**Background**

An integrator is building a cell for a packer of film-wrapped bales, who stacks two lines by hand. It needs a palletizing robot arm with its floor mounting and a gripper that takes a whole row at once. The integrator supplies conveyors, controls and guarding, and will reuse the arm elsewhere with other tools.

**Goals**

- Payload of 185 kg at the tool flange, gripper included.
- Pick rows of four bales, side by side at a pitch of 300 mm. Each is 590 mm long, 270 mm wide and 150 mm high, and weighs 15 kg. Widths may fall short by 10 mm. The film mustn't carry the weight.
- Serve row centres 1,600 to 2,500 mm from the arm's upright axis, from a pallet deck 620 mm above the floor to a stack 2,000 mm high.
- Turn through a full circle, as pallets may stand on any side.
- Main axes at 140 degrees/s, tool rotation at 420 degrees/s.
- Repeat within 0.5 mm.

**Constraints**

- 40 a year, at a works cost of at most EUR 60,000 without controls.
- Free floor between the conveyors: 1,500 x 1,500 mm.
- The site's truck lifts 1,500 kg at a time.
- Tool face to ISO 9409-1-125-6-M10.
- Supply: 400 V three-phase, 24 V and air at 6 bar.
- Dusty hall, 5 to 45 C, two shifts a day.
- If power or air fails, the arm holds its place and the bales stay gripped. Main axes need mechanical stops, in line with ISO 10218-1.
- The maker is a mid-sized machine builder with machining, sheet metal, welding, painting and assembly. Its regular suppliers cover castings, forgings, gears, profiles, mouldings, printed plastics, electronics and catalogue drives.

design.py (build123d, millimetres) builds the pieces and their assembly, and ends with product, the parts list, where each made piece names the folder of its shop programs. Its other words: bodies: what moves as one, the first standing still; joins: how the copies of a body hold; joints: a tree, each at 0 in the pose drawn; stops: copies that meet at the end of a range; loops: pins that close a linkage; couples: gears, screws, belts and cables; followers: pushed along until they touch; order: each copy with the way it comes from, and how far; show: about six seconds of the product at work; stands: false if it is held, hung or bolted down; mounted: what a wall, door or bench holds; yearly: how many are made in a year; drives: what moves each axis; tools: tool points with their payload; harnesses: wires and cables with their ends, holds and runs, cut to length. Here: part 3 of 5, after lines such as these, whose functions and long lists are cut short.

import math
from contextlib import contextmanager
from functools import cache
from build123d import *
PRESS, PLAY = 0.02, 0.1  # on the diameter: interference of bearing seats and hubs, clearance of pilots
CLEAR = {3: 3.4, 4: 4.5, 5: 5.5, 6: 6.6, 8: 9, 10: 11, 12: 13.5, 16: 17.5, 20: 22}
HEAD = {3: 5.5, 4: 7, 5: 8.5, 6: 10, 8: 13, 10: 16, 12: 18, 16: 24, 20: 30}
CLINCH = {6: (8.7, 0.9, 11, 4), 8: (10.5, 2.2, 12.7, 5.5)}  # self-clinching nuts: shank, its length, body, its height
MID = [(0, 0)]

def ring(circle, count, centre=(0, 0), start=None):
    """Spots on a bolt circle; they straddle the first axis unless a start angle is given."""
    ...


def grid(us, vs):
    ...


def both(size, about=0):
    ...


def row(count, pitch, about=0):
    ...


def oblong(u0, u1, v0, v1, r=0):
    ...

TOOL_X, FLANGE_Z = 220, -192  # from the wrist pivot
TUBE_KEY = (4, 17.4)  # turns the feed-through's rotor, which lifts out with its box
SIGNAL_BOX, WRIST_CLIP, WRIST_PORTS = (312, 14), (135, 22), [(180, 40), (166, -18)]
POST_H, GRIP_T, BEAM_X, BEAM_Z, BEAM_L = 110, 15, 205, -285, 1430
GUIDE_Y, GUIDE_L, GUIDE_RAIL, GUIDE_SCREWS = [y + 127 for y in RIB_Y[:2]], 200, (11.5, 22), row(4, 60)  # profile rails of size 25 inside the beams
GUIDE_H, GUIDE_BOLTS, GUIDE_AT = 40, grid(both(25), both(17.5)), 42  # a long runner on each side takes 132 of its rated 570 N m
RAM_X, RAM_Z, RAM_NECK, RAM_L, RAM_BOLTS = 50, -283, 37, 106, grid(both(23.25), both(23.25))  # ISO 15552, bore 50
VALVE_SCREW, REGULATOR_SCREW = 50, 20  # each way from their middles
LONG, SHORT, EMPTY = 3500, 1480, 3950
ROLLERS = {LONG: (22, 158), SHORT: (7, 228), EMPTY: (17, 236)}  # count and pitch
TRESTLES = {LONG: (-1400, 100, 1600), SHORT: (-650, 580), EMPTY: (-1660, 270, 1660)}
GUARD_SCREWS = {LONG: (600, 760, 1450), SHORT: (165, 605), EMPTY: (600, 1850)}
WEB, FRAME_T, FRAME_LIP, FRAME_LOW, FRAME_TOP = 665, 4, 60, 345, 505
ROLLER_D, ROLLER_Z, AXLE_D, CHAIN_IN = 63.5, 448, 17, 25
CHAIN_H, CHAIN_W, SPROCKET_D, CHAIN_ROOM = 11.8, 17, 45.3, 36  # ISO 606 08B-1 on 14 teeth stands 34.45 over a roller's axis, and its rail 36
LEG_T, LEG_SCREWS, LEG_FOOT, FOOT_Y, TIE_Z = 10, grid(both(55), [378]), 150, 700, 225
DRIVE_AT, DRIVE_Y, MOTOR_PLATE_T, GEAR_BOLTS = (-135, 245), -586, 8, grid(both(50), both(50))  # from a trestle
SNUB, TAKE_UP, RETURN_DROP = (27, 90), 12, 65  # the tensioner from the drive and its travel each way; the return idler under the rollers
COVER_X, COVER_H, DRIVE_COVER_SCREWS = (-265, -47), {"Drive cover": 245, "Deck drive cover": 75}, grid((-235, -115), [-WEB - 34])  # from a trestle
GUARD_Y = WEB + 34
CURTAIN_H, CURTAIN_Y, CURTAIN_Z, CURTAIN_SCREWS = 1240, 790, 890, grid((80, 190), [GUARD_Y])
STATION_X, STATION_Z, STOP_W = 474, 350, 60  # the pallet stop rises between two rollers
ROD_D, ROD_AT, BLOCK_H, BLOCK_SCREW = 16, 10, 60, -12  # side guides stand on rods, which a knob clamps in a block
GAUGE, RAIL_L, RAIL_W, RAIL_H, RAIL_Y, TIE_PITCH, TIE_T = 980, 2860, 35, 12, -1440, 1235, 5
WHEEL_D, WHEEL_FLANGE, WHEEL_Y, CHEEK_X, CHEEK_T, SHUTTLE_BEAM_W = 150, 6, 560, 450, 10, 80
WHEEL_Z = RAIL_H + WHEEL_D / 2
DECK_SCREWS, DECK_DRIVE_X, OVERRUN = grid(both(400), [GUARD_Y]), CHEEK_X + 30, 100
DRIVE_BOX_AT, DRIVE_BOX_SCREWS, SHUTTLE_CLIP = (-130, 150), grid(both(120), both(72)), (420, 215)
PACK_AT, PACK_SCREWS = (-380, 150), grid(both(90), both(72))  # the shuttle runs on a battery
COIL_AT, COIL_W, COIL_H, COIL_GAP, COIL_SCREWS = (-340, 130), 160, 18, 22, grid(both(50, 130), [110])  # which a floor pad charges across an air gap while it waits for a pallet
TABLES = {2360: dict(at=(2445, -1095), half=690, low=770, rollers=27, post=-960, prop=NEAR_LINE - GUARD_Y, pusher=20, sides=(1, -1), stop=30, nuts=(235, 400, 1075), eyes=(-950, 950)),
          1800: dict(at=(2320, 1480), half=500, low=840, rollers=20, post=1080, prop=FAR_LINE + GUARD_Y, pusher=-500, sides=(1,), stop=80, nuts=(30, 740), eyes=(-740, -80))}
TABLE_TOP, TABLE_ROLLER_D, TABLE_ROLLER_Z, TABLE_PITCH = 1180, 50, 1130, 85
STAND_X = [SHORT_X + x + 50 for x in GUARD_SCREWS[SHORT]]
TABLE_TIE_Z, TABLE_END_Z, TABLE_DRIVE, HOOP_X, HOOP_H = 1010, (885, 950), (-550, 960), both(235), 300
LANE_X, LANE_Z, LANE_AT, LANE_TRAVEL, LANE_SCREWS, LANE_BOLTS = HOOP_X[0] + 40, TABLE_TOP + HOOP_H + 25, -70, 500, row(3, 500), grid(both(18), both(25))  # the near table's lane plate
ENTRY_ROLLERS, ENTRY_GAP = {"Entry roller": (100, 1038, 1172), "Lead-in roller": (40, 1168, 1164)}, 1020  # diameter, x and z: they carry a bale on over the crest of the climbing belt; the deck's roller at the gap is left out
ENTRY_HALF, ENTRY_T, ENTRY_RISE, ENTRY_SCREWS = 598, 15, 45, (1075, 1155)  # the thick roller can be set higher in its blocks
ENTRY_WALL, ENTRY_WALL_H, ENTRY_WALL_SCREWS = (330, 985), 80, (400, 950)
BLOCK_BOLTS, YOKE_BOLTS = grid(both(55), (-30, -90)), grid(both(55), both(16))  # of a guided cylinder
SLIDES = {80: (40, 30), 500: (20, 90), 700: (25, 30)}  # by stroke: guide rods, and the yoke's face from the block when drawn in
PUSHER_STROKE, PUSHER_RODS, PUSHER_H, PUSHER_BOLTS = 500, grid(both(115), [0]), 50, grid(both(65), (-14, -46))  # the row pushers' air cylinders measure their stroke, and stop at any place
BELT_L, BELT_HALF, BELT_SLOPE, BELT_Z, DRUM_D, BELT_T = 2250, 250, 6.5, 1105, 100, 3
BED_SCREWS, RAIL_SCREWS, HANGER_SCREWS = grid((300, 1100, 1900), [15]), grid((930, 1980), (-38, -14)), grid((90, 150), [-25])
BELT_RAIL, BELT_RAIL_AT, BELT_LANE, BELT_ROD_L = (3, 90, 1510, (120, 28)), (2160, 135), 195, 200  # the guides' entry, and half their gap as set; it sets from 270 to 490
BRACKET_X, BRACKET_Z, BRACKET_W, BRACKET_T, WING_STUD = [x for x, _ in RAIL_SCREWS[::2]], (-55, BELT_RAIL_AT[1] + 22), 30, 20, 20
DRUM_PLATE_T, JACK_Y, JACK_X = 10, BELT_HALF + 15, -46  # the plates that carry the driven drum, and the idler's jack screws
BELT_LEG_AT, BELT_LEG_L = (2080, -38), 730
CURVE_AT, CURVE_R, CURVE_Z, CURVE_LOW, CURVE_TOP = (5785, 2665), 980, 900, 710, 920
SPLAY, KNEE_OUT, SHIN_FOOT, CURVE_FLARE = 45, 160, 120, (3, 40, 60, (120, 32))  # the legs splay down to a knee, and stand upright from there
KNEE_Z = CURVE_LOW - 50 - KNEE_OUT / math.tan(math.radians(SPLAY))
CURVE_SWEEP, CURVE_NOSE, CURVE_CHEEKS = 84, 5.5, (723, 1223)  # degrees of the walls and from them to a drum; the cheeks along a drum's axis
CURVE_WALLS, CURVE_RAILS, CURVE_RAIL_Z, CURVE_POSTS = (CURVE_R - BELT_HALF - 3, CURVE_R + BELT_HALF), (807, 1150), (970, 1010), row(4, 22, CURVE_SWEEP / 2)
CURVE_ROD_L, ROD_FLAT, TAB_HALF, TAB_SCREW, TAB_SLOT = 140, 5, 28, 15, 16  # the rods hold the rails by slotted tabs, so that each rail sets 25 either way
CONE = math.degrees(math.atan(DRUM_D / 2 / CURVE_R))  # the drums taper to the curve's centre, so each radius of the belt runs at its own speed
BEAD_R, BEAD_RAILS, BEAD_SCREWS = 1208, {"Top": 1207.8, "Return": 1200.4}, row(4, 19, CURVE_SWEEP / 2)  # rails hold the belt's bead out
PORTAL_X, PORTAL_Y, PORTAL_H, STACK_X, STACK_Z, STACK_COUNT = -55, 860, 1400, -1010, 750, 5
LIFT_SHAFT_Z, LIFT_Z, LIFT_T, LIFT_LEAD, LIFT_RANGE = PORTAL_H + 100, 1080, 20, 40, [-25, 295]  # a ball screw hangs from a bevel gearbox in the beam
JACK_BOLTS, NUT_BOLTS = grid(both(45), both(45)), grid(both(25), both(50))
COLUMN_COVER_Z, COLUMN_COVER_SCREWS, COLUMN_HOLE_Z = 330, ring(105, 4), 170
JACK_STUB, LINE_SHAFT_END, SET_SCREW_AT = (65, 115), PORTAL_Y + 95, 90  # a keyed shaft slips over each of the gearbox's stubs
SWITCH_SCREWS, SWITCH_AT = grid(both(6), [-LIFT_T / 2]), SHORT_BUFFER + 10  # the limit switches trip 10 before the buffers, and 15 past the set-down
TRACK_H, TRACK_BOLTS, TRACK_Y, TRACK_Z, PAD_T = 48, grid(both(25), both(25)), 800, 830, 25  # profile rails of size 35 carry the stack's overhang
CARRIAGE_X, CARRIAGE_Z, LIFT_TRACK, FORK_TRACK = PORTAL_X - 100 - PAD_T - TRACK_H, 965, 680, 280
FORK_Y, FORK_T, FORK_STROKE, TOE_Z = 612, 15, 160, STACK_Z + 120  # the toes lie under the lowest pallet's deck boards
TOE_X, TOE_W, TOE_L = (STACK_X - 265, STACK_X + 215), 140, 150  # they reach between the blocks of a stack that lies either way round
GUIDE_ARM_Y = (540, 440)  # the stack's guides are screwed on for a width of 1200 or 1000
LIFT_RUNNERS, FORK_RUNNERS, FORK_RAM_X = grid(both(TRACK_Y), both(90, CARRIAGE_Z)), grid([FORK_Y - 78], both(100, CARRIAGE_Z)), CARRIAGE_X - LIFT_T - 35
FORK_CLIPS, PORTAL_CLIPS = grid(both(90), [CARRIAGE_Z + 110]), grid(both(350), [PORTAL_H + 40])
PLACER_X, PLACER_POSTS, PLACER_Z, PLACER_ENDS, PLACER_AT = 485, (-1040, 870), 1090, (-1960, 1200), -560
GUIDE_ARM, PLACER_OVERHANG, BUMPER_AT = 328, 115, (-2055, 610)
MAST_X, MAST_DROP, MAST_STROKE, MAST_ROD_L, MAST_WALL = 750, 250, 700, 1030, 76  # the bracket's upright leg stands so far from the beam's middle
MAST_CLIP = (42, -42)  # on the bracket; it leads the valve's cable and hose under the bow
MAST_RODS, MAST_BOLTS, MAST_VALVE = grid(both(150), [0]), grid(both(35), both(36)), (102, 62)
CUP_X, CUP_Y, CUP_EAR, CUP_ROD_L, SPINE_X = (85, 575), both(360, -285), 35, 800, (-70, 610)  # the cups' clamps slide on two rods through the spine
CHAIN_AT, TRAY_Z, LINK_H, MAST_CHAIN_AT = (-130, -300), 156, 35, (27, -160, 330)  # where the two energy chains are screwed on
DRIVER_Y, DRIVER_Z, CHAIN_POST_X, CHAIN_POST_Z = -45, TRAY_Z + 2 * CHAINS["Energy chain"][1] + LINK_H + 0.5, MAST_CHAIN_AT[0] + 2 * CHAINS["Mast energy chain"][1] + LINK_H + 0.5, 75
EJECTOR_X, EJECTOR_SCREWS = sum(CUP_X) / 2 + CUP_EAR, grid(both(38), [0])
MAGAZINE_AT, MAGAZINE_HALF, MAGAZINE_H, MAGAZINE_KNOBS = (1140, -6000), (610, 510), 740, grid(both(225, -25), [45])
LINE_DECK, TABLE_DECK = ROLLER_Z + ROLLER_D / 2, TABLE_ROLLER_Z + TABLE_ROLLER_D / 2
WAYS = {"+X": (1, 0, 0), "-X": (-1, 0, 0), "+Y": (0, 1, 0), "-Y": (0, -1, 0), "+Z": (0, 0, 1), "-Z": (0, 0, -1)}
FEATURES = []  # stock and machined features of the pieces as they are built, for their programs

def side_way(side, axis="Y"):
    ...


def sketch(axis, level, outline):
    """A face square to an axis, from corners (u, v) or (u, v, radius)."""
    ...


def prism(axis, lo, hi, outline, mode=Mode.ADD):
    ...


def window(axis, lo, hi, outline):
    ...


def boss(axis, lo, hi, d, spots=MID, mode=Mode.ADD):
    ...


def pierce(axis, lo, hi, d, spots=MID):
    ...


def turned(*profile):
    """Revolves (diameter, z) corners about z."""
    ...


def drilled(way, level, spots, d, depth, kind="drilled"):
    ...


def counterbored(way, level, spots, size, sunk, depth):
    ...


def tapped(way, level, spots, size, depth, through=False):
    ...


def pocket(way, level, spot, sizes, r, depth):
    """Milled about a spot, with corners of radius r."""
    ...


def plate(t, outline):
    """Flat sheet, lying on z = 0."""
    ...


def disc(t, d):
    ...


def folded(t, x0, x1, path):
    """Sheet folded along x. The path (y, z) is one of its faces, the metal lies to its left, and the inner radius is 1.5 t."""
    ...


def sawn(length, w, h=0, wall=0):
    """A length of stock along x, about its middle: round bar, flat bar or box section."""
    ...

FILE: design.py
def make_signal_box():
    """The terminal box, with the feed-through's stator over the tool axis."""
    axis = [(TOOL_X - SIGNAL_BOX[0], -SIGNAL_BOX[1])]
    with BuildPart() as box:
        prism("Z", 0, 6, oblong(-9, 9, *both(34), 8))
        prism("Z", 4, 200, oblong(-50, -7, *both(36), 5))
        prism("Z", 12, 46, oblong(axis[0][0], -45, *both(16, axis[0][1])))
        boss("Z", 6, 52, 50, axis)
        pierce("Z", 6, 44, 24.1, axis)
        pierce("Z", 0, 6, CLEAR[6], grid([0], both(25)))
    return box.part


def make_feed_through_rotor():
    with BuildPart() as rotor:
        turned((0, -18), (32 - PLAY, -18), (32 - PLAY, 2), (36, 2), (36, 5.9), (24, 5.9), (24, 43.9), (0, 43.9))
        prism("Z", -16, 0, oblong(0, TUBE_KEY[1] - 0.2, *both(TUBE_KEY[0] / 2 - 0.05)))
    return rotor.part


def make_cylinder_barrel(stroke):
    """ISO 15552, bore 50, with two push-in flow controls and a piston sensor on +y."""
    long = RAM_L + stroke
    with BuildPart() as body:
        prism("Z", -long, 0, oblong(*both(30), *both(30), 9))
        for z in (-33, -long):
            prism("Z", z, z + 33, oblong(*both(32.5), *both(32.5), 5))
        boss("Z", 0, 27, 40)
        boss("Y", 32, 45, 15, grid([0], (-16.5, 16.5 - long)))
        prism("Y", 29, 36, oblong(12, 20, -72, -40))
        pierce("Z", -40, 27, 20.1)
        pierce("Z", -65 - stroke, -40, 50.1)
        tapped("+Z", 0, RAM_BOLTS, 8, 18, through=True)
    return body.part


def make_cylinder_rod(stroke):
    """Its shoulder lies on z = 0."""
    with BuildPart() as ram:
        piston = -RAM_NECK - stroke - 40
        turned((0, piston - 25), (50, piston - 25), (50, piston), (20, piston), (20, 0), (16, 0), (16, 32), (0, 32))
    return ram.part


def track_section(half=17, high=29, play=0):
    flank = ((half, 0), (half, high - 17), (half - 4, high - 14), (half - 4, high - 10), (half, high - 7), (half, high + play))
    return [(side * (y + play), z) for side in (1, -1) for y, z in flank[::side]]


def make_paddle_track():
    with BuildPart() as track:
        prism("X", *both(GUIDE_L / 2), track_section(*GUIDE_RAIL))
        tapped("-Z", 0, grid(GUIDE_SCREWS, [0]), 6, 12)
    return track.part


def make_paddle_runner():
    with BuildPart() as runner:
        prism("X", *both(52.3), oblong(*both(24), 5.5, GUIDE_H, 2))
        window("X", *both(52.3), track_section(*GUIDE_RAIL, 0.05))
        tapped("+Z", GUIDE_H, GUIDE_BOLTS, 6, 9)
    return runner.part


def make_valve_terminal():
    with BuildPart() as valves:
        prism("Z", 0, 30, oblong(*both(85), *both(45), 4))
        for x in row(4, 36):
            prism("Z", 30, 62, oblong(*both(15, x), *both(40), 3))
        tapped("-Z", 0, grid(both(VALVE_SCREW), [0]), 5, 16, through=True)
    return valves.part


def make_regulator():
    with BuildPart() as regulator:
        prism("Z", 0, 60, oblong(*both(40), *both(32), 8))
        boss("Z", 60, 95, 48)
        tapped("-Z", 0, grid(both(REGULATOR_SCREW), [0]), 5, 16, through=True)
    return regulator.part


# ======== pallet conveyors and shuttle
def mirrored(places):
    return sorted({side * x for x in places for side in (1, -1)})


def guard_screws(length):
    return grid(mirrored(GUARD_SCREWS[length]), [GUARD_Y])


def cover_nuts(length):
    """In the lower lip of a side frame, which is turned round on the drive's side."""
    return [(-TRESTLES[length][-1] - x, -y) for x, y in DRIVE_COVER_SCREWS]


def roller_span(length):
    count, pitch = ROLLERS.get(length) or (TABLES[length]["rollers"], TABLE_PITCH)
    return (count - 1) * pitch


def chain_rail_screws(length):
    return row(2 * math.ceil(length / 1300), 0.72 * length / (2 * math.ceil(length / 1300) - 1))


def chain_rail_slots(lo, hi, length, y):
    """The plastic rail is long, and grows more than the steel."""
    for x in chain_rail_screws(length):
        window("Z", lo, hi, oblong(*both(6, x), *both(CLEAR[5] / 2, y), 2.5))


def chain_rail_height(length):
    return (TABLE_TOP - FRAME_T - TABLE_ROLLER_Z if length in TABLES else FRAME_TOP - ROLLER_Z) - CHAIN_ROOM


def chain_wheels(length, trestle=None):
    """The sprockets under the rollers as (x, z, role), from the +x end back. The tensioner lies outside the loop, and wraps the chain over 120 degrees round the drive."""
    end = roller_span(length) / 2
    if length in TABLES:
        x, z = TABLE_DRIVE
        return [(end - TABLE_PITCH / 2, TABLE_ROLLER_Z - RETURN_DROP, "return"), (x + SNUB[0], z + SNUB[1], "tensioner"), (x, z, "drive")]
    x, z = (trestle or TRESTLES[length][-1]) + DRIVE_AT[0], DRIVE_AT[1]
    return [(x, z, "drive"), (x - SNUB[0], z + SNUB[1], "tensioner")] + [(ROLLERS[length][1] / 2 - end, ROLLER_Z - RETURN_DROP, "return")] * (length != SHORT)


def take_up_slot(axis, lo, hi, x, z):
    window(axis, lo, hi, oblong(*both(6.25, x), *both(TAKE_UP + 6.25, z), 6))


def gearmotor_holes(axis, lo, hi, spot):
    pierce(axis, lo, hi, 40, [spot])
    tapped("+" + axis, hi, [(spot[0] + u, spot[1] + v) for u, v in GEAR_BOLTS], 8, hi - lo, through=True)


def make_side_frame(length):
    with BuildPart() as frame:
        folded(FRAME_T, *both(length / 2), [(WEB + FRAME_LIP, FRAME_TOP), (WEB, FRAME_TOP), (WEB, FRAME_LOW), (WEB + FRAME_LIP, FRAME_LOW)])
        pierce("Y", WEB, WEB + FRAME_T, CLEAR[10], grid(row(*ROLLERS[length]), [ROLLER_Z]))
        pierce("Y", WEB, WEB + FRAME_T, CLEAR[10], [(x + u, z) for x in mirrored(TRESTLES[length]) for u, z in LEG_SCREWS])
        for x, z, _ in chain_wheels(length)[2:]:
            pierce("Y", WEB, WEB + FRAME_T, 12.5, [(-x, z)])
        if length == LONG:
            pierce("Z", FRAME_LOW, FRAME_LOW + FRAME_T, CLEAR[10], [(side * (LONG / 2 - u), y) for u, y in CURTAIN_SCREWS for side in (1, -1)])
        if length == SHORT:
            pierce("Z", FRAME_LOW, FRAME_LOW + FRAME_T, CLEAR[8], DECK_SCREWS)
        pierce("Z", FRAME_LOW, FRAME_LOW + FRAME_T, CLINCH[8][0], cover_nuts(length))
        pierce("Z", FRAME_TOP - FRAME_T, FRAME_TOP, CLINCH[8][0], guard_screws(length))
    return frame.part


def make_chain_guard(length):
    with BuildPart() as guard:
        plate(2, oblong(*both(length / 2), WEB - 45, WEB + FRAME_LIP, 3))
        pierce("Z", 0, 2, CLEAR[8], guard_screws(length))
        chain_rail_slots(0, 2, length, WEB - CHAIN_IN)
    return guard.part


def make_chain_rail(length):
    """Keeps the chain down in the rollers' sprockets"""
    wide, high = 40 if length in TABLES else 25, chain_rail_height(length)
    with BuildPart() as rail:
        sawn(roller_span(length), wide, high)
        tapped("+Z", high / 2, grid(chain_rail_screws(length), [0]), 5, high, through=True)
        if length in TABLES:
            drilled("+Z", high / 2, [(x, 0) for x, _ in table_fittings(length) if abs(x) < roller_span(length) / 2], 14, high)
    return rail.part


def make_side_guide(t, high, long, flare):
    """Its face lies on z = 0, and its flared entry at +y."""
    with BuildPart() as guide:
        folded(t, *both(high / 2), [(-long, 0), (0, 0), flare])
    return guide.part


def make_guide_block(high):
    """The knob's stud bears on the rod. A tall block is welded on, a short one screwed."""
    with BuildPart() as block:
        sawn(high, 50, 25)
        drilled("+Z", 12.5, [(high / 2 - 20, ROD_AT)], ROD_D + 0.25, 25)
        tapped("+X", high / 2, [(ROD_AT, 0)], 8, 14, through=True)
        if high == BLOCK_H:
            drilled("+X", high / 2, [(BLOCK_SCREW, 0)], CLEAR[8], high)
    return block.part


def make_stop_plate():
    with BuildPart() as mount:
        plate(12, oblong(*both(80), TIE_Z - 35, STATION_Z - 5, 8))
        tapped("+Z", 12, [(y, STATION_Z + z) for y, z in BLOCK_BOLTS], 10, 12, through=True)
    return mount.part


def make_eye_pad():
    """Carries the photo-eye that looks up between two rollers at the dispenser's stack."""
    with BuildPart() as pad:
        plate(15, oblong(*both(20), *both(20), 3))
        tapped("+Z", 15, MID, 8, 15, through=True)
    return pad.part


def make_pallet_stop():
    with BuildPart() as stop:
        sawn(160, STOP_W, 80)
        drilled("+Z", 40, YOKE_BOLTS, CLEAR[10], 80)
    return stop.part

def make_conveyor_leg():
    with BuildPart() as leg:
        folded(LEG_T, *both(90), [(WEB - LEG_T, 400), (WEB - LEG_T, LEG_FOOT), (FOOT_Y + 30, LEG_FOOT)])
        for side in (1, -1):
            window("Y", WEB - 20, FOOT_Y + 40, [(side * 45, 100), (side * 45, 240), (side * 90, 310), (side * 100, 310), (side * 100, 100)])
        tapped("+Y", WEB, LEG_SCREWS, 10, LEG_T, through=True)
        tapped("-Z", LEG_FOOT, [(0, FOOT_Y)], 16, LEG_T, through=True)
    return leg.part


def make_bar(*sizes):
    with BuildPart() as bar:
        sawn(*sizes)
    return bar.part


def make_motor_plate():
    x, z = DRIVE_AT
    with BuildPart() as mount:
        plate(MOTOR_PLATE_T, [(x - 70, z - 70, 15), (-30, z - 70), (-30, z + 125, 15), (x - 70, z + 125, 15)])
        gearmotor_holes("Z", 0, MOTOR_PLATE_T, DRIVE_AT)
        take_up_slot("Z", 0, MOTOR_PLATE_T, x - SNUB[0], z + SNUB[1])
    return mount.part


def make_drive_hood():
    """Closes the room between motor plate and cover, round sprocket and tensioner."""
    front, back, floor = COVER_X[1] - 2, DRIVE_AT[0] - 66, DRIVE_AT[1] - 63
    with BuildPart() as hood:
        folded(2, 0, 64, [(front, DRIVE_AT[1] - 5), (front, floor), (back, floor), (back, FRAME_LOW - 2)])
    return hood.part


def make_drive_cover(name):
    with BuildPart() as cover:
        folded(2, *COVER_X, [(-WEB - 1, FRAME_LOW - COVER_H[name]), (-WEB - 1, FRAME_LOW), (-WEB - 52, FRAME_LOW)])
        pierce("Z", FRAME_LOW - 2, FRAME_LOW, CLEAR[8], DRIVE_COVER_SCREWS)
    return cover.part


def make_curtain_post():
    with BuildPart() as post:
        sawn(CURTAIN_H, 70, 70, 4)
        tapped("+Z", 35, grid((-230, 570), [0]), 4, 4, through=True)
    return post.part


def make_curtain_tab():
    with BuildPart() as tab:
        plate(15, oblong(5, 210, *both(26, GUARD_Y), 4))
        tapped("+Z", 15, CURTAIN_SCREWS, 10, 15, through=True)
    return tab.part


def make_rail_tie():
    with BuildPart() as tie:
        sawn(GAUGE - RAIL_W, 30, TIE_T)
        drilled("+Z", TIE_T / 2, grid(both(GAUGE / 2 - 150), [0]), CLEAR[10], TIE_T)  # for floor anchors
    return tie.part


def make_shuttle_cheek():
    low, top, end = WHEEL_Z - 67, FRAME_LOW - 100, GUARD_Y + 50
    with BuildPart() as cheek:
        plate(CHEEK_T, [(-WHEEL_Y - 80, low, 20), (WHEEL_Y + 80, low, 20), (end, 200, 20), (end, top), (-end, top), (-end, 200, 20)])
        for y in both(WHEEL_Y):
            gearmotor_holes("Z", 0, CHEEK_T, (y, WHEEL_Z))
        tapped("+Z", CHEEK_T, [*COIL_SCREWS, SHUTTLE_CLIP], 6, CHEEK_T, through=True)
        for (y, z), spots in ((DRIVE_BOX_AT, DRIVE_BOX_SCREWS), (PACK_AT, PACK_SCREWS)):
            tapped("+Z", CHEEK_T, [(y + u, z + v) for u, v in spots], 6, CHEEK_T, through=True)
    return cheek.part


def make_shuttle_beam():
    with BuildPart() as beam:
        sawn(1040, SHUTTLE_BEAM_W, 100, 8)
        tapped("+Z", 50, [(x, 0) for x, _ in DECK_SCREWS], 8, 8, through=True)
        tapped("-Z", -50, [(DECK_DRIVE_X + x, 0) for x, _ in DRIVE_COVER_SCREWS], 8, 8, through=True)
    return beam.part


def make_scanner_bracket():
    with BuildPart() as bracket:
        folded(4, *both(95), [(170, 504), (0, 504), (0, 265)])
        pierce("Z", 500, 504, CLEAR[8], grid(both(50), [85]))
    return bracket.part


# ======== row tables
def table_stands(length):
    return [x - TABLES[length]["at"][0] for x in STAND_X]


def table_fittings(length):
    table = TABLES[length]
    return grid(mirrored([length / 2 - 25, *table["nuts"], *table["eyes"], *both(100, table["pusher"])]), [-32])


def make_table_side(length):
    table, lip = TABLES[length], -32
    with BuildPart() as side:
        folded(FRAME_T, *both(length / 2), [(-55, TABLE_TOP - FRAME_T), (0, TABLE_TOP - FRAME_T), (0, table["low"] + FRAME_T), (-55, table["low"] + FRAME_T)])
        pierce("Y", 0, FRAME_T, CLEAR[10], grid(row(table["rollers"], TABLE_PITCH), [TABLE_ROLLER_Z]))
        pierce("Y", 0, FRAME_T, CLEAR[10], grid(both(length / 2 - 40), [TABLE_TIE_Z, *TABLE_END_Z]))
        pierce("Z", table["low"], table["low"] + FRAME_T, CLEAR[10], grid(mirrored(table_stands(length)), [lip]))
        gearmotor_holes("Y", 0, FRAME_T, (-TABLE_DRIVE[0], TABLE_DRIVE[1]))
        idler, tensioner, _ = ((-x, z) for x, z, _ in chain_wheels(length))
        pierce("Y", 0, FRAME_T, 12.5, [idler])
        take_up_slot("Y", 0, FRAME_T, *tensioner)
        chain_rail_slots(TABLE_TOP - FRAME_T, TABLE_TOP, length, lip)
        pierce("Z", TABLE_TOP - FRAME_T, TABLE_TOP, CLINCH[8][0], table_fittings(length))
    return side.part


def make_table_tie(length):
    half = TABLES[length]["half"]
    with BuildPart() as tie:
        sawn(2 * half, 30)
        for side in (1, -1):
            tapped(side_way(side, "X"), side * half, MID, 10, 22)
    return tie.part


def make_table_end(length):
    table = TABLES[length]
    with BuildPart() as end:
        folded(FRAME_T, table["low"] + 15, TABLE_TIE_Z - 35, [(table["half"], -65), (table["half"], 0), (-table["half"], 0), (-table["half"], -65)])
        pierce("Y", *both(table["half"]), CLEAR[10], grid(TABLE_END_Z, [-40]))
    return end.part


def make_lip_clamp():
    """Holds the side's lip down right beside its bend, against the table's overhang"""
    with BuildPart() as clamp:
        plate(15, oblong(*both(80), *both(25), 5))
        tapped("+Z", 15, MID, 10, 15, through=True)
    return clamp.part


def make_entry_block():
    """Holds the axles of both entry rollers, and bridges the deck's last roller."""
    (_, x, z), (_, thin_x, thin_z) = ENTRY_ROLLERS.values()
    low, top = z - 32, z + ENTRY_RISE + 50
    with BuildPart() as block:
        plate(ENTRY_T, [(x - 55, low, 8), (x + 30, low, 8), (x + 42, low + 20, 8), (thin_x - 38, low + 20, 8), (thin_x - 26, low, 8), (thin_x + 24, low, 8),
                        (thin_x + 24, TABLE_TOP + 28, 12), (x + 70, TABLE_TOP + 28, 12), (x + 52, top, 45), (x - 55, top, 45)])
        window("Z", 0, ENTRY_T, oblong(*both(6, x), z - 6, z + ENTRY_RISE + 6, 5.5))
        drilled("+Z", ENTRY_T, [(thin_x, thin_z)], CLEAR[10], ENTRY_T)
    return block.part


def make_entry_sole():
    """Lies on the table's lip; its notch passes the thick roller's screw."""
    inner, half, x = ENTRY_HALF + ENTRY_T, TABLES[2360]["half"], ENTRY_ROLLERS["Entry roller"][1]
    with BuildPart() as sole:
        plate(10, oblong(x - 48, ENTRY_SCREWS[1] + 30, inner, half + 35))
        window("Z", 0, 10, oblong(*both(14, x), inner - 10, inner + 18, 5))
        pierce("Z", 0, 10, CLEAR[8], grid(ENTRY_SCREWS, [half - 32]))
    return sole.part


def make_entry_wall():
    with BuildPart() as wall:
        folded(3, *ENTRY_WALL, [(-55, ENTRY_WALL_H), (-55, 0), (0, 0)])
        pierce("Z", 0, 3, CLEAR[8], grid(ENTRY_WALL_SCREWS, [-32]))
    return wall.part


def make_lane_bar():
    with BuildPart() as bar:
        plate(12, oblong(LANE_X - 35, 170, *both(40), 6))
        pierce("Z", 0, 12, CLEAR[8], [(LANE_X + x, y) for x, y in LANE_BOLTS])
    return bar.part


def make_lane_plate():
    """Waits on either side of a bale, and sweeps it across to its lane."""
    low, top = TABLE_DECK + 10, 1400
    with BuildPart() as blade:
        plate(4, [(-345, low, 10), (330, low, 10), (330, top, 10), (160, top), (160, LANE_Z), (-130, LANE_Z), (-130, top), (-345, top, 10)])
    return blade.part


def make_stand_post(length):
    return make_bar(TABLES[length]["low"] - 112, 60, 60, 4)


def make_stand_prop(length):
    table = TABLES[length]
    return make_bar(table["low"] - FRAME_TOP - 108 - 2 * (table["prop"] < 0), 50, 50, 3)


def make_row_stop(length):
    half, reach = TABLES[length]["half"], TABLES[length]["stop"]
    with BuildPart() as stop:
        folded(3, *both(half), [(-reach, 100), (-reach, 0), (20, 0)])
        pierce("Z", 0, 3, CLEAR[8], grid(both(half - 32), [0]))
    return stop.part


def stand_span(length):
    table = TABLES[length]
    ends = (*both(table["half"] + 5, table["at"][1]), *both(30, table["prop"]))
    return min(ends), max(ends)


def make_stand_beam(length):
    (lo, hi), table = stand_span(length), TABLES[length]
    with BuildPart() as beam:
        sawn(hi - lo, 60, 100, 6)
        spots = grid(both(table["half"] - 32, table["at"][1] - (lo + hi) / 2), [0])
        drilled("+Z", 50, spots, CLEAR[10], 6)
        drilled("-Z", -50, spots, HEAD[10] + 2, 6)  # lets screw and key through
    return beam.part


def make_post_tab():
    with BuildPart() as tab:
        plate(8, oblong(-65, 35, *both(30), 5))
        pierce("Z", 0, 8, CLEAR[8], [(-50, 0)])
    return tab.part


def make_anchor_plate():
    with BuildPart() as foot:
        plate(12, oblong(*both(110), *both(100), 10))
        pierce("Z", 0, 12, CLEAR[12], grid(both(88), both(78)))
    return foot.part


def make_hoop():
    half = TABLES[2360]["half"] - 32
    with BuildPart() as hoop:
        plate(20, [(-half - 25, 0), (35 - half, 0), (35 - half, HOOP_H - 40, 10), (half - 35, HOOP_H - 40, 10), (half - 35, 0), (half + 25, 0), (half + 25, 12),
                   (half - 10, 12), (half - 10, HOOP_H, 10), (10 - half, HOOP_H, 10), (10 - half, 12), (-half - 25, 12)])
        drilled("-Y", 0, grid(both(half), [10]), CLEAR[8], 12)
        drilled("+Z", 20, grid(LANE_SCREWS, [HOOP_H - 20]), CLEAR[8], 20)
    return hoop.part


def make_pusher_shelf():
    with BuildPart() as shelf:
        plate(12, oblong(*both(130), -20, 115, 10))
        pierce("Z", 0, 12, CLEAR[8], grid(both(100), [0]))
        tapped("+Z", 12, [(x, 50 - z) for x, z in PUSHER_BOLTS], 8, 12, through=True)
    return shelf.part


def make_pusher_plate():
    with BuildPart() as pusher:
        plate(5, oblong(*both(220), -50, 30, 12))
        pierce("Z", 0, 5, CLEAR[10], YOKE_BOLTS)
    return pusher.part


# ======== belts
def make_belt_side(side):
    with BuildPart() as frame:
        folded(3, -55, BELT_L + 55, [(0, 58), (0, -80), (-side * 30, -80)][::side])
        pierce("Y", 0, side * 3, 40, [(BELT_L, 0)])
        window("Y", -3, 3, oblong(-24, 20, *both(AXLE_D / 2 + 0.1), 8))
        pierce("Y", 0, side * 3, CLEAR[6], BED_SCREWS)
        pierce("Y", 0, side * 3, CLINCH[6][0], belt_fittings(side))
    return frame.part


def belt_fittings(side):
    return RAIL_SCREWS + HANGER_SCREWS + belt_leg_screws()


def belt_leg_screws():
    return ring(50, 2, BELT_LEG_AT, 90 + BELT_SLOPE)


def make_drum_plate():
    """Welded to a side; it carries the gearmotor or the idle hub."""
    with BuildPart() as mount:
        plate(DRUM_PLATE_T, oblong(*both(63), *both(63), 10))
        gearmotor_holes("Z", 0, DRUM_PLATE_T, (0, 0))
    return mount.part


def make_jack_lug():
    with BuildPart() as lug:
        plate(6, oblong(*both(JACK_Y - BELT_HALF - 3), *both(20)))
        pierce("Z", 0, 6, CLEAR[8])
    return lug.part


def make_belt_bed():
    with BuildPart() as bed:
        folded(3, 70, BELT_L - 70, [(BELT_HALF, -5), (BELT_HALF, DRUM_D / 2 - 0.5), (-BELT_HALF, DRUM_D / 2 - 0.5), (-BELT_HALF, -5)])
        pierce("Y", *both(BELT_HALF), CLINCH[6][0], BED_SCREWS)
    return bed.part


def make_guide_bracket():
    """Stands on a belt's side; the wing screw in its head bears on the guide's rod."""
    (low, top), middle = BRACKET_Z, sum(BRACKET_Z) / 2
    with BuildPart() as bracket:
        sawn(top - low, BRACKET_W, BRACKET_T)
        drilled("+Z", BRACKET_T / 2, [(z - middle, 0) for _, z in RAIL_SCREWS[:2]], CLEAR[6], BRACKET_T)
        drilled("+Z", BRACKET_T / 2, [(BELT_RAIL_AT[1] - middle, 0)], ROD_D + 0.25, BRACKET_T)
        tapped("+X", top - middle, MID, 8, 16, through=True)
    return bracket.part


def make_belt_hanger():
    """Its slot hooks over the row table's tie bar."""
    bar = Vector(-165, TABLE_TIE_Z - BELT_Z).rotate(Axis.Z, BELT_SLOPE)
    x, z = bar.X, bar.Y
    with BuildPart() as hanger:
        plate(4, [(175, -5, 8), (40, -5, 8), (20, -45, 8), (x - 40, z + 45, 8), (x - 40, z - 20), (x - 16, z - 20), (x - 16, z + 15), (x + 21, z + 15), (x + 21, z - 20), (175, -60, 8)])
        pierce("Z", 0, 4, CLEAR[6], HANGER_SCREWS)
    return hanger.part


def make_belt_leg():
    with BuildPart() as leg:
        sawn(BELT_LEG_L, 50, 50, 2)
        spots = grid(both(25, BELT_LEG_L / 2 - 45), [0])
        drilled("-Y", -25, spots, CLEAR[6], 2)
        drilled("+Y", 25, spots, HEAD[6] + 2, 2)  # lets screw and key through
    return leg.part


def make_foot_pad():
    with BuildPart() as pad:
        plate(10, oblong(*both(32), *both(30), 4))
        tapped("+Z", 10, MID, 16, 10, through=True)
    return pad.part


def sector(inner, outer, lo, hi):
    """A piece of the curve's ring, from -y round toward +x."""
    FEATURES.append(dict(kind="plate", t=min(outer - inner, hi - lo)))
    revolve(sketch("X", 0, oblong(-outer, -inner, lo, hi)), Axis.Z, CURVE_SWEEP)


def make_curve_strip(radius, heights):
    """A rolled wall or guide rail."""
    with BuildPart() as strip:
        sector(radius, radius + 3, *heights)
    return strip.part


def make_rail_tab():
    with BuildPart() as tab:
        plate(4, oblong(0, 2 * TAB_SCREW, *both(TAB_HALF), 1))
        window("Z", 0, 4, oblong(*both(CLEAR[6] / 2, TAB_SCREW), *both(TAB_SLOT + CLEAR[6] / 2), 3))
    return tab.part


def make_curve_rod():
    """It ends 3 behind the rail, with a flat for the tab."""
    screw = (TAB_SCREW - 3 - CURVE_ROD_L / 2, 0)
    with BuildPart() as bar:
        sawn(CURVE_ROD_L, ROD_D)
        pocket("+Z", ROD_D / 2, screw, (2 * TAB_SCREW + 4, 40), 10, ROD_D / 2 - ROD_FLAT)
        tapped("+Z", ROD_FLAT, [screw], 6, ROD_D / 2 + ROD_FLAT, through=True)
    return bar.part


def make_bead_ledge():
    """Its slots let the bead rail draw the belt outward, and so tight."""
    with BuildPart() as ledge:
        sector(BEAD_R - 34, CURVE_WALLS[1], 0, 3)
        for turn in BEAD_SCREWS:
            extrude(sketch("Z", 0, oblong(*both(2.75), *both(11, 14 - BEAD_R), 2.5)).rotate(Axis.Z, turn), 3, dir=WAYS["+Z"], mode=Mode.SUBTRACT)
    return ledge.part


def bead_screws(run):
    return [ring(2 * BEAD_RAILS[run] - 20, 1, start=turn - 90)[0] for turn in BEAD_SCREWS]


def make_bead_rail(run):
    with BuildPart() as rail:
        sector(BEAD_RAILS[run] - 20, BEAD_RAILS[run], 0, 10)
        tapped("+Z", 10, bead_screws(run), 5, 10, through=True)
    return rail.part


def make_curve_bed():
    with BuildPart() as bed:
        sector(*both(BELT_HALF, CURVE_R), 0, 3)
    return bed.part


def make_curve_cheek(wall):
    """Stands square to the drum's axis, on the end of a wall."""
    with BuildPart() as cheek:
        plate(12, oblong(-66, wall * math.sin(math.radians(CURVE_NOSE)), -70, 66))
        gearmotor_holes("Z", 0, 12, (0, 0))
    return cheek.part


def mitred_tube(length, *mitres):
    leans = [math.tan(math.radians(angle)) for angle in mitres]
    with BuildPart() as tube:
        sawn(length + 80, 50, 50, 2)
        prism("Z", -30, 30, [(end * length / 2 + y * leans[end > 0], y) for end, y in ((-1, -30), (1, -30), (1, 30), (-1, 30))], Mode.INTERSECT)
    FEATURES[-1].update(length=length, mitres=mitres)
    return tube.part


def make_curve_thigh():
    return mitred_tube(KNEE_OUT / math.sin(math.radians(SPLAY)), -SPLAY / 2, -SPLAY)


def make_curve_leg():
    return mitred_tube(KNEE_Z - SHIN_FOOT, 0, SPLAY / 2)


# ======== pallet dispenser, sheet placer and magazine
def make_portal_cap():
    with BuildPart() as cap:
        plate(10, oblong(*both(100), *both(100), 12))
        gearmotor_holes("Z", 0, 10, (0, 0))
    return cap.part


def make_portal_foot():
    with BuildPart() as foot:
        plate(12, oblong(*both(185), *both(110), 10))
        pierce("Z", 0, 12, CLEAR[12], grid(both(168), both(93)))
    return foot.part


def make_portal_column():
    cover, hole = (z - PORTAL_H / 2 - 6 for z in (COLUMN_COVER_Z, COLUMN_HOLE_Z))
    with BuildPart() as column:
        sawn(PORTAL_H - 12, 200, 200, 6)
        drilled("+Y", 100, grid((cover, hole), [0]), 32, 6)
        tapped("+Y", 100, [(cover + u, v) for u, v in COLUMN_COVER_SCREWS], 5, 6, through=True)
    return column.part


def make_column_cover():
    with BuildPart() as cover:
        disc(4, 130)
        pierce("Z", 0, 4, CLEAR[5], COLUMN_COVER_SCREWS)
    return cover.part


def make_stack_guide():
    with BuildPart() as guide:
        folded(4, *both(660), [(0, 180), (0, 0), (150, 0)])
    return guide.part


def make_yoke_plate(t):
    with BuildPart() as head:
        plate(t, oblong(*both(80), *both(42), 5))
        drilled("+Z", t, YOKE_BOLTS, CLEAR[10], t)
    return head.part


def track_screws(length):
    return row(length // 160 + 1, 160)


def make_portal_beam():
    """With its back welded on it is a channel, open below for the lift's shaft and gearbox."""
    with BuildPart() as beam:
        folded(6, *both(PORTAL_Y + 100), [(100, 100), (-100, 100), (-100, -100)])
        pierce("Z", 94, 100, CLEAR[10], JACK_BOLTS)
        for x in (-720, 0, 720):
            window("Y", -100, -94, oblong(*both(35, x), -35, 15, 8))
    return beam.part


def make_portal_back():
    with BuildPart() as back:
        plate(10, oblong(*both(PORTAL_Y + 100), -100, 94))
        tapped("-Z", 0, [(y, z - LIFT_SHAFT_Z) for y, z in PORTAL_CLIPS], 6, 10, through=True)
        tapped("-Z", 0, [(y + v, u) for y in mirrored(GUIDE_ARM_Y) for u, v in YOKE_BOLTS], 10, 10, through=True)
    return back.part


def make_track_pad():
    with BuildPart() as pad:
        sawn(LIFT_TRACK, 50, PAD_T)
        tapped("+Z", PAD_T / 2, grid(track_screws(LIFT_TRACK), [0]), 8, PAD_T, through=True)
    return pad.part


def make_lift_stop():
    """Closes a rail's end, and carries the buffer that the carriage meets."""
    with BuildPart() as stop:
        plate(LIFT_T, oblong(-25, PAD_T + TRACK_H + LIFT_T / 2, *both(25), 4))
        tapped("+Z", LIFT_T, MID, 10, LIFT_T, through=True)
        tapped("-X", -25, [(y, LIFT_T + z) for y, z in SWITCH_SCREWS], 4, 10)
    return stop.part


def make_lift_carriage():
    with BuildPart() as carriage:
        plate(LIFT_T, oblong(*both(TRACK_Y + 45), *both(160, CARRIAGE_Z), 15))
        window("Z", 0, LIFT_T, oblong(*both(TRACK_Y - 45), CARRIAGE_Z - 200, CARRIAGE_Z - 150, 8))  # clears the conveyor
        for y in both(215):
            window("Z", 0, LIFT_T, oblong(*both(165, y), CARRIAGE_Z - 90, CARRIAGE_Z + 70, 40))
        drilled("+Z", LIFT_T, [(y + u, z + v) for y, z in LIFT_RUNNERS for u, v in TRACK_BOLTS], CLEAR[8], LIFT_T)
        tapped("+Z", LIFT_T, [(side * (FORK_Y + u), z) for side in (1, -1) for u in track_screws(FORK_TRACK) for _, z in FORK_RUNNERS], 8, LIFT_T, through=True)
        tapped("+Z", LIFT_T, FORK_CLIPS, 6, LIFT_T, through=True)
    return carriage.part


def make_lift_lug():
    with BuildPart() as lug:
        plate(LIFT_T, oblong(CARRIAGE_X - PORTAL_X, 42, *both(80)))
        window("Z", 0, LIFT_T, oblong(-24, 80, *both(24), 20))
        drilled("+Z", LIFT_T, NUT_BOLTS, CLEAR[10], LIFT_T)
    return lug.part


def make_cylinder_lug():
    with BuildPart() as lug:
        plate(GRIP_T, oblong(*both(35), *both(38)))
        pierce("Z", 0, GRIP_T, 40.5)
        drilled("+Z", GRIP_T, RAM_BOLTS, CLEAR[8], GRIP_T)
    return lug.part


def make_fork_pad():
    with BuildPart() as pad:
        plate(LIFT_T, oblong(-45, FORK_Y - FORK_RUNNERS[0][0], *both(38)))
        drilled("+Z", LIFT_T, TRACK_BOLTS, CLEAR[8], LIFT_T)
    return pad.part


def make_fork_bar():
    """Its tall heel spans two rails, and its tongue takes the cylinder's rod between them."""
    heel, (low, top), tip, tongue = FORK_RAM_X, both(147, CARRIAGE_Z), STACK_X - 620, both(30, CARRIAGE_Z)
    with BuildPart() as fork:
        plate(FORK_T, [(tip, low, 10), (heel, low), (heel, tongue[0]), (heel + 24, tongue[0], 8), (heel + 24, tongue[1], 8), (heel, tongue[1]), (heel, top), (heel - 50, top, 10),
                       (heel - 185, TOE_Z + 32, 20), (tip, TOE_Z + 32, 10)])
        pierce("Z", 0, FORK_T, CLEAR[16], [(heel, CARRIAGE_Z)])
    return fork.part


def make_fork_toe():
    with BuildPart() as toe:
        plate(10, [(-TOE_W / 2, 0), (TOE_W / 2, 0), (TOE_W / 2 - 15, TOE_L, 15), (15 - TOE_W / 2, TOE_L, 15)])
    return toe.part


def make_bumper_foot():
    with BuildPart() as foot:
        plate(10, oblong(*both(210), *both(95), 8))
        pierce("Z", 0, 10, CLEAR[12], grid(both(180), both(65)))
    return foot.part


def make_bumper():
    """Stops the fork-lift truck that brings the stack."""
    with BuildPart() as bumper:
        plate(15, [(-190, 0), (200, 0), (200, 540, 10), (150, 540, 10), (-190, 70, 10)])
    return bumper.part


def make_post_gusset():
    with BuildPart() as gusset:
        plate(8, [(0, 0), (48, 0), (48, 20), (10, 560), (0, 560)])
    return gusset.part


def make_axis_saddle():
    with BuildPart() as saddle:
        plate(12, oblong(-PLACER_OVERHANG - 60, 70, *both(100), 5))
        pierce("Z", 0, 12, CLEAR[10], grid(both(35), both(80)))
    return saddle.part


def make_mast_bracket():
    with BuildPart() as bracket:
        folded(10, *both(125), [(-60, 0), (MAST_WALL, 0), (MAST_WALL, -MAST_DROP)])
        pierce("Z", 0, 10, CLEAR[10], grid(both(80), both(30)))
        tapped("+Z", 10, [(-MAST_CLIP[1], MAST_CLIP[0])], 6, 10, through=True)
    return bracket.part


def make_mast_plate():
    """Stands out from the bracket, and carries the mast's cross head."""
    root = PLACER_X + MAST_WALL + 10 - MAST_X
    with BuildPart() as mount:
        plate(12, [(root, 0), (100, 0, 15), (100, 125, 15), (root + 40, MAST_DROP - 30, 15), (root, MAST_DROP - 30)])
        tapped("+Z", 12, [(x, -z) for x, z in BLOCK_BOLTS], 10, 12, through=True)
    return mount.part


def make_suction_head():
    with BuildPart() as head:
        plate(12, oblong(*both(70), *both(50), 8))
        drilled("+Z", 12, MAST_BOLTS, CLEAR[10], 12)
    return head.part


def make_chain_driver():
    """Reaches from the carriage over the chain's upper run."""
    with BuildPart() as driver:
        folded(5, *both(45, -DRIVER_Y + 25), [(CHAIN_AT[0] - 45, DRIVER_Z), (-58, DRIVER_Z), (-58, 200)])
        tapped("-Z", DRIVER_Z, [(-DRIVER_Y, CHAIN_AT[0] + 17.5)], 6, 5, through=True)
    return driver.part


def make_chain_tab():
    _, y, z = MAST_CHAIN_AT
    with BuildPart() as tab:
        plate(5, [(y - 32, 200, 5), (-95, 200), (-95, 225), (y + 32, z + 30, 5), (y - 32, z + 30, 5)])
        tapped("+Z", 5, [(y - v, z + u) for u, v in chain_holes("Mast energy chain", 8)], 6, 5, through=True)
    return tab.part


def make_chain_post():
    """Rises from the suction frame to the mast chain's driven end."""
    y, foot = MAST_CHAIN_AT[1], 58 - MAST_DROP
    with BuildPart() as post:
        plate(5, [(y - 25, foot - 34, 20), (-20, foot - 34), (-20, foot), (y + 25, foot, 8), (y + 25, CHAIN_POST_Z + 60, 5), (y - 25, CHAIN_POST_Z + 60, 5)])
        tapped("+Z", 5, [(y - 13, CHAIN_POST_Z)], 6, 5, through=True)
    return post.part


def make_cup_clamp():
    """Slides on a rod, where a wing screw clamps it; its ear takes the cup's stem."""
    with BuildPart() as clamp:
        plate(20, [(-18, -15, 4), (CUP_EAR + 14, -15, 3), (CUP_EAR + 14, -5, 3), (18, -5, 4), (18, 22, 4), (-18, 22, 4)])
        drilled("+Z", 20, MID, ROD_D + 0.25, 20)
        tapped("+Y", 22, [(0, 10)], 8, 16, through=True)
        tapped("-Y", -15, [(CUP_EAR, 10)], 10, 10, through=True)
    return clamp.part


def make_cup_spine():
    middle = sum(SPINE_X) / 2
    with BuildPart() as spine:
        sawn(SPINE_X[1] - SPINE_X[0], 40, 40, 3)
        drilled("+Y", 20, [(x - middle, 0) for x in CUP_X], ROD_D, 40)
        tapped("+Z", 20, [(EJECTOR_X - middle + x, y) for x, y in EJECTOR_SCREWS], 3, 3, through=True)
    return spine.part


def make_magazine_post():
    with BuildPart() as post:
        folded(5, *both(MAGAZINE_H / 2), [(150, 0), (0, 0), (0, 150)])
        for x, z in MAGAZINE_KNOBS:
            window("Y", -5, 0, oblong(*both(30, x), *both(4.5, z), 4))
    return post.part


def make_sheet_guide():
    """A smooth liner in a post, which two knobs set to the stack's height."""
    with BuildPart() as guide:
        plate(5, oblong(*both(300, -25), 15, 75, 5))
        tapped("+Z", 5, MAGAZINE_KNOBS, 8, 5, through=True)
    return guide.part


def make_magazine_foot():
    with BuildPart() as foot:
        plate(8, [(-45, -45, 5), (165, -45, 5), (165, 5), (5, 5), (5, 165), (-45, 165, 5)])
        pierce("Z", 0, 8, CLEAR[12], [(130, -25), (-25, 130)])
    return foot.part


# ======== bought parts of the cell
def axle_bar(half):
    turned(*((d, side * z) for side in (-1, 1) for d, z in ((20, half - 10), (26, half - 10), (26, half - 2), (22, half), (0, half))[::side]))


def make_roller_axle(half):
    """Lies between the webs, held by a screw at each end, so that each roller comes out by itself."""
    with BuildPart() as axle:
        axle_bar(half)
        for side in (1, -1):
            tapped(side_way(side, "Z"), side * half, MID, 10, 20, through=True)
    return axle.part


def make_idler_axle():
    with BuildPart() as axle:
        axle_bar(BELT_HALF)
        boss("Z", *both(JACK_Y + 10), AXLE_D)
        pierce("X", *both(10), 8, grid([0], both(JACK_Y)))
    return axle.part


def make_roller(d, half, sprocket=True):
    """A tube on two sealed bearings. Its sprocket is drawn as the circle that the chain lies on"""
    end, (outer, inner) = half - 10.1, both(CHAIN_W / 2, CHAIN_IN - half)
    head = [(38, -end), (38, outer), (SPROCKET_D, outer), (SPROCKET_D, inner), (38, inner), (38, 58 - half), (d, 58 - half)]
    with BuildPart() as shell:
        turned((20.1, -end), *(head if sprocket else [(d, -end)]), (d, end), (20.1, end), (20.1, end - 25), (d - 5, end - 25), (d - 5, 75 - half), (20.1, 75 - half))
    return shell.part


def make_entry_roller():
    """Two lengths of tube on one core, with a waist between them."""
    d, end = ENTRY_ROLLERS["Entry roller"][0], ENTRY_HALF - 10.1
    with BuildPart() as shell:
        turned((20.1, -end), (d, -end), (d, -20), (50, -20), (50, 20), (d, 20), (d, end), (20.1, end))
    return shell.part


def make_chain(length, trestle=None):
    """Runs over all rollers' sprockets, and back round the drive and its idlers; its links are left out"""
    level, end = TABLE_ROLLER_Z if length in TABLES else ROLLER_Z, roller_span(length) / 2
    wheels = [(-end, level, "roller"), (end, level, "roller"), *chain_wheels(length, trestle)]

    def outline(out):
        circles = [(Vector(x, z), (-1 if role == "tensioner" else 1) * (SPROCKET_D + CHAIN_H) / 2 + out) for x, z, role in wheels]
        strands = []
        for (a, ra), (b, rb) in zip(circles, circles[1:] + circles[:1]):
            left = (b - a).normalized().rotate(Axis.Z, math.degrees(math.acos((ra - rb) / (b - a).length)))
            strands.append(Edge.make_line(a + left * ra, b + left * rb))
        return Wire(strands + [Edge.make_tangent_arc(a @ 1, a % 1, b @ 0) for a, b in zip(strands, strands[1:] + strands[:1])])

    with BuildPart() as chain:
        extrude(Plane.XZ * Face(outline(CHAIN_H / 2), [outline(-CHAIN_H / 2)]), CHAIN_W / 2, both=True)
    return chain.part


def make_idler_pin(reach):
    """The sprocket's middle lies on z = 0, and the wall at -reach."""
    with BuildPart() as pin:
        turned((12, -reach), (30, -reach), (30, -5.1), (20, -5.1), (20, 5.1), (26, 5.1), (26, 7), (0, 7), (0, 20 - reach), (12, 20 - reach))
    return pin.part


def make_photo_eye():
    """On its stand; it looks along -y."""
    with BuildPart() as eye:
        prism("X", *both(10), [(-10, 0), (16, 0), (16, 118), (13, 118), (13, 3), (-10, 3)])
        prism("X", *both(7), oblong(16, 48, 86, 118, 2))
        pierce("Y", 13, 16, 10, [(0, 105)])
        pierce("Z", 0, 3, CLEAR[8])
    return eye.part


def make_charging_pad():
    with BuildPart() as pad:
        prism("Z", 0, 4, oblong(*both(COIL_W / 2), *both(COIL_W / 2 + 22), 8))
        prism("Z", 4, COIL_H, oblong(*both(COIL_W / 2), *both(COIL_W / 2), 12))
        pierce("Z", 0, 4, CLEAR[6], grid(both(60), both(COIL_W / 2 + 11)))  # for floor anchors
    return pad.part


def make_charging_coil():
    """With its rectifier, on an angle that is screwed to the shuttle's cheek."""
    (x, y), low = COIL_AT, COIL_H + COIL_GAP
    with BuildPart() as coil:
        prism("Z", low, low + 36, oblong(*both(COIL_W / 2, x), *both(COIL_W / 2, y), 12))
        prism("Y", *both(65, y), [(-CHEEK_X, low + 30), (x, low + 30), (x, low + 36), (6 - CHEEK_X, low + 36), (6 - CHEEK_X, 125), (-CHEEK_X, 125)])
        pierce("X", -CHEEK_X, 6 - CHEEK_X, CLEAR[6], COIL_SCREWS)
    return coil.part


def make_battery_pack():
    with BuildPart() as pack:
        prism("Z", 0, 6, oblong(*both(100), *both(82), 6))
        prism("Z", 6, 240, oblong(*both(80), *both(62), 10))
        pierce("Z", 0, 6, CLEAR[6], PACK_SCREWS)
    return pack.part


def make_drive_box():
    with BuildPart() as box:
        prism("Z", 0, 6, oblong(*both(130), *both(82), 6))
        prism("Z", 6, 120, oblong(*both(110), *both(62), 10))
        pierce("Z", 0, 6, CLEAR[6], DRIVE_BOX_SCREWS)
    return box.part


def make_track(length):
    with BuildPart() as track:
        prism("X", *both(length / 2), track_section())
        counterbored("+Z", 29, grid(track_screws(length), [0]), 8, 10, 29)
    return track.part


def make_runner():
    with BuildPart() as runner:
        prism("X", *both(55), oblong(*both(35), 7, TRACK_H, 2))
        window("X", *both(55), track_section(play=0.05))
        tapped("+Z", TRACK_H, TRACK_BOLTS, 8, 12, through=True)
    return runner.part


def make_jack_case():
    with BuildPart() as case:
        prism("Z", -90, 94, oblong(*both(60), *both(60), 8))
        pierce("Y", *both(60), 50.1)
        pierce("Y", *both(30), 70.1)
        pierce("Z", -70, -35.5, 70.1)
        pierce("Z", -90, -70, 40.1)
        tapped("+Z", 94, JACK_BOLTS, 10, 20, through=True)
    return case.part

def make_jack_input():
    neck, end = JACK_STUB
    half = ((70, 29.9), (50, 29.9), (50, neck), (24.96, neck), (24.96, end - 1), (23, end), (0, end))
    with BuildPart() as gear:
        turned(*((d, side * z) for side in (-1, 1) for d, z in half[::side]))
        for side in (1, -1):
            prism("Z", side * (neck + 4), side * (end - 4), oblong(8, 15.5, *both(3.98)))
    return gear.part


def make_jack_screw():
    end = LIFT_Z - LIFT_RANGE[1] - 85 - LIFT_SHAFT_Z
    with BuildPart() as screw:
        turned((0, end), (40, end), (40, -69.9), (70, -69.9), (70, -35.6), (0, -35.6))
    return screw.part


def make_jack_nut():
    with BuildPart() as nut:
        prism("Z", -80, 0, oblong(*both(40), *both(65), 6))
        pierce("Z", -80, 0, 40.1)
        tapped("+Z", 0, NUT_BOLTS, 10, 22, through=True)
    return nut.part


def make_line_shaft():
    """One of two, from the gearbox's stub to the motor or to the idle hub."""
    with BuildPart() as shaft:
        add(make_keyed_wheel((38, JACK_STUB[0] + 1), (38, LINE_SHAFT_END)))
        tapped("-X", -19, [(0, SET_SCREW_AT)], 6, 8, through=True)
    return shaft.part


def make_limit_switch():
    """Screwed to a lift stop's end; its head looks at the carriage's face from 4 away."""
    with BuildPart() as switch:
        prism("X", -12, 0, oblong(*both(11), -LIFT_T, SWITCH_AT + 9, 2))
        boss("X", 0, 11, 16, [(0, SWITCH_AT)])
        pierce("X", -12, 0, CLEAR[4], SWITCH_SCREWS)
    return switch.part


def make_lane_axis():
    """Its carriage's face lies on z = 0."""
    end = LANE_TRAVEL + 60
    with BuildPart() as axis:
        prism("Y", *both(end), [(-30, -75), (30, -75), (30, -21), (10, -21), (14, -14), (-14, -14), (-10, -21), (-30, -21)])
        for y in both(end + 35):
            prism("Y", *both(35, y), oblong(*both(30), -77, -5, 6))
        prism("X", 30, 190, oblong(*both(30, end + 35), -72, -12, 8))
        tapped("-X", -30, grid(LANE_SCREWS, [-45]), 8, 14, through=True)
    return axis.part


def make_lane_carriage():
    with BuildPart() as carriage:
        prism("Y", *both(60), [(-29, -20.9), (-10.15, -20.9), (-14.15, -13.9), (14.15, -13.9), (10.15, -20.9), (29, -20.9), (29, 0), (-29, 0)])
        tapped("+Z", 0, LANE_BOLTS, 8, 20.9, through=True)
    return carriage.part


def make_gearmotor(encoder=False):
    with BuildPart() as motor:
        prism("Z", -16, 0, oblong(*both(62), *both(62), 10))
        boss("Z", -120, -16, 120)
        boss("X", -75, 0, 76, [(0, -62)])
        boss("X", -290, -70, 112, [(0, -62)])
        prism("Z", -145, -100, oblong(-230, -140, *both(42), 6))
        if encoder:
            boss("X", -345, -290, 58, [(0, -62)])
        pierce("Z", -60, 0, 25.1)
        pierce("Z", -60, -20, 80.1)
        pierce("Z", -16, 0, CLEAR[8], GEAR_BOLTS)
    return motor.part


def make_belt_gearmotor():
    """On a long output flange, so that its finned motor lies along the belt, outside the leg; the worm is over the shaft."""
    worm = (-40, -100)
    with BuildPart() as motor:
        prism("Z", -16, 0, oblong(*both(62), *both(62), 10))
        boss("Z", -62, -16, 92)
        prism("Z", -138, -60, oblong(*both(52), -72, 52, 12))
        boss("Z", -146, -138, 70)
        boss("X", -75, -52, 76, [worm])
        boss("X", -87, -75, 112, [worm])
        prism("X", -235, -87, [(u, v) for pair in zip(ring(110, 18, worm, 0), ring(96, 18, worm)) for u, v in pair])
        boss("X", -295, -235, 112, [worm])
        prism("Y", worm[0] + 40, worm[0] + 88, oblong(-190, -105, *both(40, worm[1]), 6))
        pierce("Z", -60, 0, 25.1)
        pierce("Z", -60, -20, 80.1)
        pierce("Z", -16, 0, CLEAR[8], GEAR_BOLTS)
    return motor.part


def make_flange_hub():
    with BuildPart() as hub:
        prism("Z", -16, 0, oblong(*both(62), *both(62), 10))
        boss("Z", -66, -16, 92)
        pierce("Z", -60, 0, 25.1)
        pierce("Z", -60, -20, 80.1)
        pierce("Z", -16, 0, CLEAR[8], GEAR_BOLTS)
    return hub.part


def make_keyed_shaft():
    with BuildPart() as shaft:
        turned((0, -59.9), (80, -59.9), (80, -20.1), (25 + PRESS, -20.1), (25 + PRESS, 60), (0, 60))
        prism("Z", 14, 60, oblong(8, 15.5, -4, 4))
    return shaft.part


def make_keyed_wheel(*rim):
    with BuildPart() as wheel:
        turned((25, rim[0][1]), *rim, (25, rim[-1][1]))
        window("Z", rim[0][1], rim[-1][1], oblong(0, 15.8, -4, 4))
    return wheel.part


def make_drive_sprocket():
    return make_keyed_wheel((40, -12), (40, -5), (SPROCKET_D, -5), (SPROCKET_D, 5))


def make_shuttle_wheel():
    """Only one rail guides, with 2 to spare on each side."""
    d, groove = WHEEL_D + 2 * WHEEL_FLANGE, RAIL_W / 2 + 2
    return make_keyed_wheel((d, -28), (d, -groove - 1), (WHEEL_D, -groove), (WHEEL_D, groove), (d, groove + 1), (d, 28))


def make_plain_wheel():
    return make_keyed_wheel((WHEEL_D, -27), (WHEEL_D, 27))


def make_curve_drum():
    return make_keyed_wheel(*((DRUM_D * (CURVE_R + z) / CURVE_R, z) for z in both(BELT_HALF - 10)))


def make_belt_drum():
    return make_keyed_wheel(*((DRUM_D, z) for z in both(BELT_HALF - 10)))


def make_belt():
    with BuildPart() as belt:
        with BuildSketch(Plane.XZ), Locations((BELT_L / 2, 0)):
            SlotCenterToCenter(BELT_L, DRUM_D + 2 * BELT_T)
            SlotCenterToCenter(BELT_L, DRUM_D, mode=Mode.SUBTRACT)
        extrude(amount=BELT_HALF - 12, both=True)
    return belt.part


def make_wing_screw():
    with BuildPart() as screw:
        turned((0, -WING_STUD), (8, -WING_STUD), (8, 0), (16, 0), (13, 10), (0, 10))
        prism("Y", -2, 2, [(-5, 2), (5, 2), (20, 10, 4), (19, 21, 5), (8, 20, 4), (3, 9), (-3, 9), (-8, 20, 4), (-19, 21, 5), (-20, 10, 4)])
    return screw.part


def make_guide_knob(stud=15):
    with BuildPart() as knob:
        turned((0, -stud), (8, -stud), (8, 0), (18, 0), (18, 30), (0, 30))
        prism("Z", 30, 46, [(u, v, 6) for pair in zip(ring(66, 5, start=0), ring(38, 5)) for u, v in pair])
    return knob.part


def make_curve_belt():
    """Flat on top and conical below, with a bead along its outer edge."""
    inner, outer = both(BELT_HALF - 12, CURVE_R)
    section = sketch("X", 0, [(-inner, 0), (-outer, 0), (-outer, BELT_T + 8), (-BEAD_R, BELT_T + 8), (-BEAD_R, BELT_T), (-inner, BELT_T)])
    ends = (-CURVE_NOSE, CURVE_SWEEP + CURVE_NOSE)
    first, last = (section.rotate(Axis.Z, turn) for turn in ends)
    drums = [Axis((0, 0, 0), Vector(0, -1).rotate(Axis.X, CONE).rotate(Axis.Z, turn)) for turn in ends]
    runs = [(first, Axis.Z, ends[1] - ends[0]), (first, drums[0], 180), (first.rotate(drums[0], 180), Axis.Z, ends[1] - ends[0]), (last.rotate(drums[1], 180), drums[1], 180)]
    with BuildPart() as belt:
        add(Solid(Shell([Face.revolve(edge, angle, axis) for start, axis, angle in runs for edge in start.edges()])))
    return belt.part


def make_levelling_foot(high):
    with BuildPart() as foot:
        turned((0, 0), (110, 0), (110, 8), (36, 24), (16, 30), (16, high), (0, high))
    return foot.part


def slide_body(stroke, ram, bore):
    prism("Z", -120, 0, oblong(*both(120), *both(40), 6))
    prism("Z", -stroke - 130, -120, oblong(*both(37), *both(37), 12))
    pierce("Z", -120, 0, SLIDES[stroke][0] + PLAY, grid(both(90), [0]))
    pierce("Z", -90, 0, ram + PLAY)
    pierce("Z", -stroke - 110, -90, bore + PLAY)
    pierce("Y", -40, 40, CLEAR[10], BLOCK_BOLTS)


def slide_rods(stroke, ram, bore):
    """The yoke's face lies on z = 0."""
    guide, neck = SLIDES[stroke]
    prism("Z", -20, 0, oblong(*both(118), *both(26), 6))
    boss("Z", -stroke - neck - 130, -20, guide, grid(both(90), [0]))
    boss("Z", -stroke - neck - 90, -20, ram)
    boss("Z", *both(10, -stroke - neck - 100), bore)
    tapped("+Z", 0, YOKE_BOLTS, 10, 20, through=True)


def make_slide_block(stroke):
    with BuildPart() as block:
        slide_body(stroke, 20, 63)
    return block.part


def make_slide_yoke(stroke):
    with BuildPart() as yoke:
        slide_rods(stroke, 20, 63)
    return yoke.part
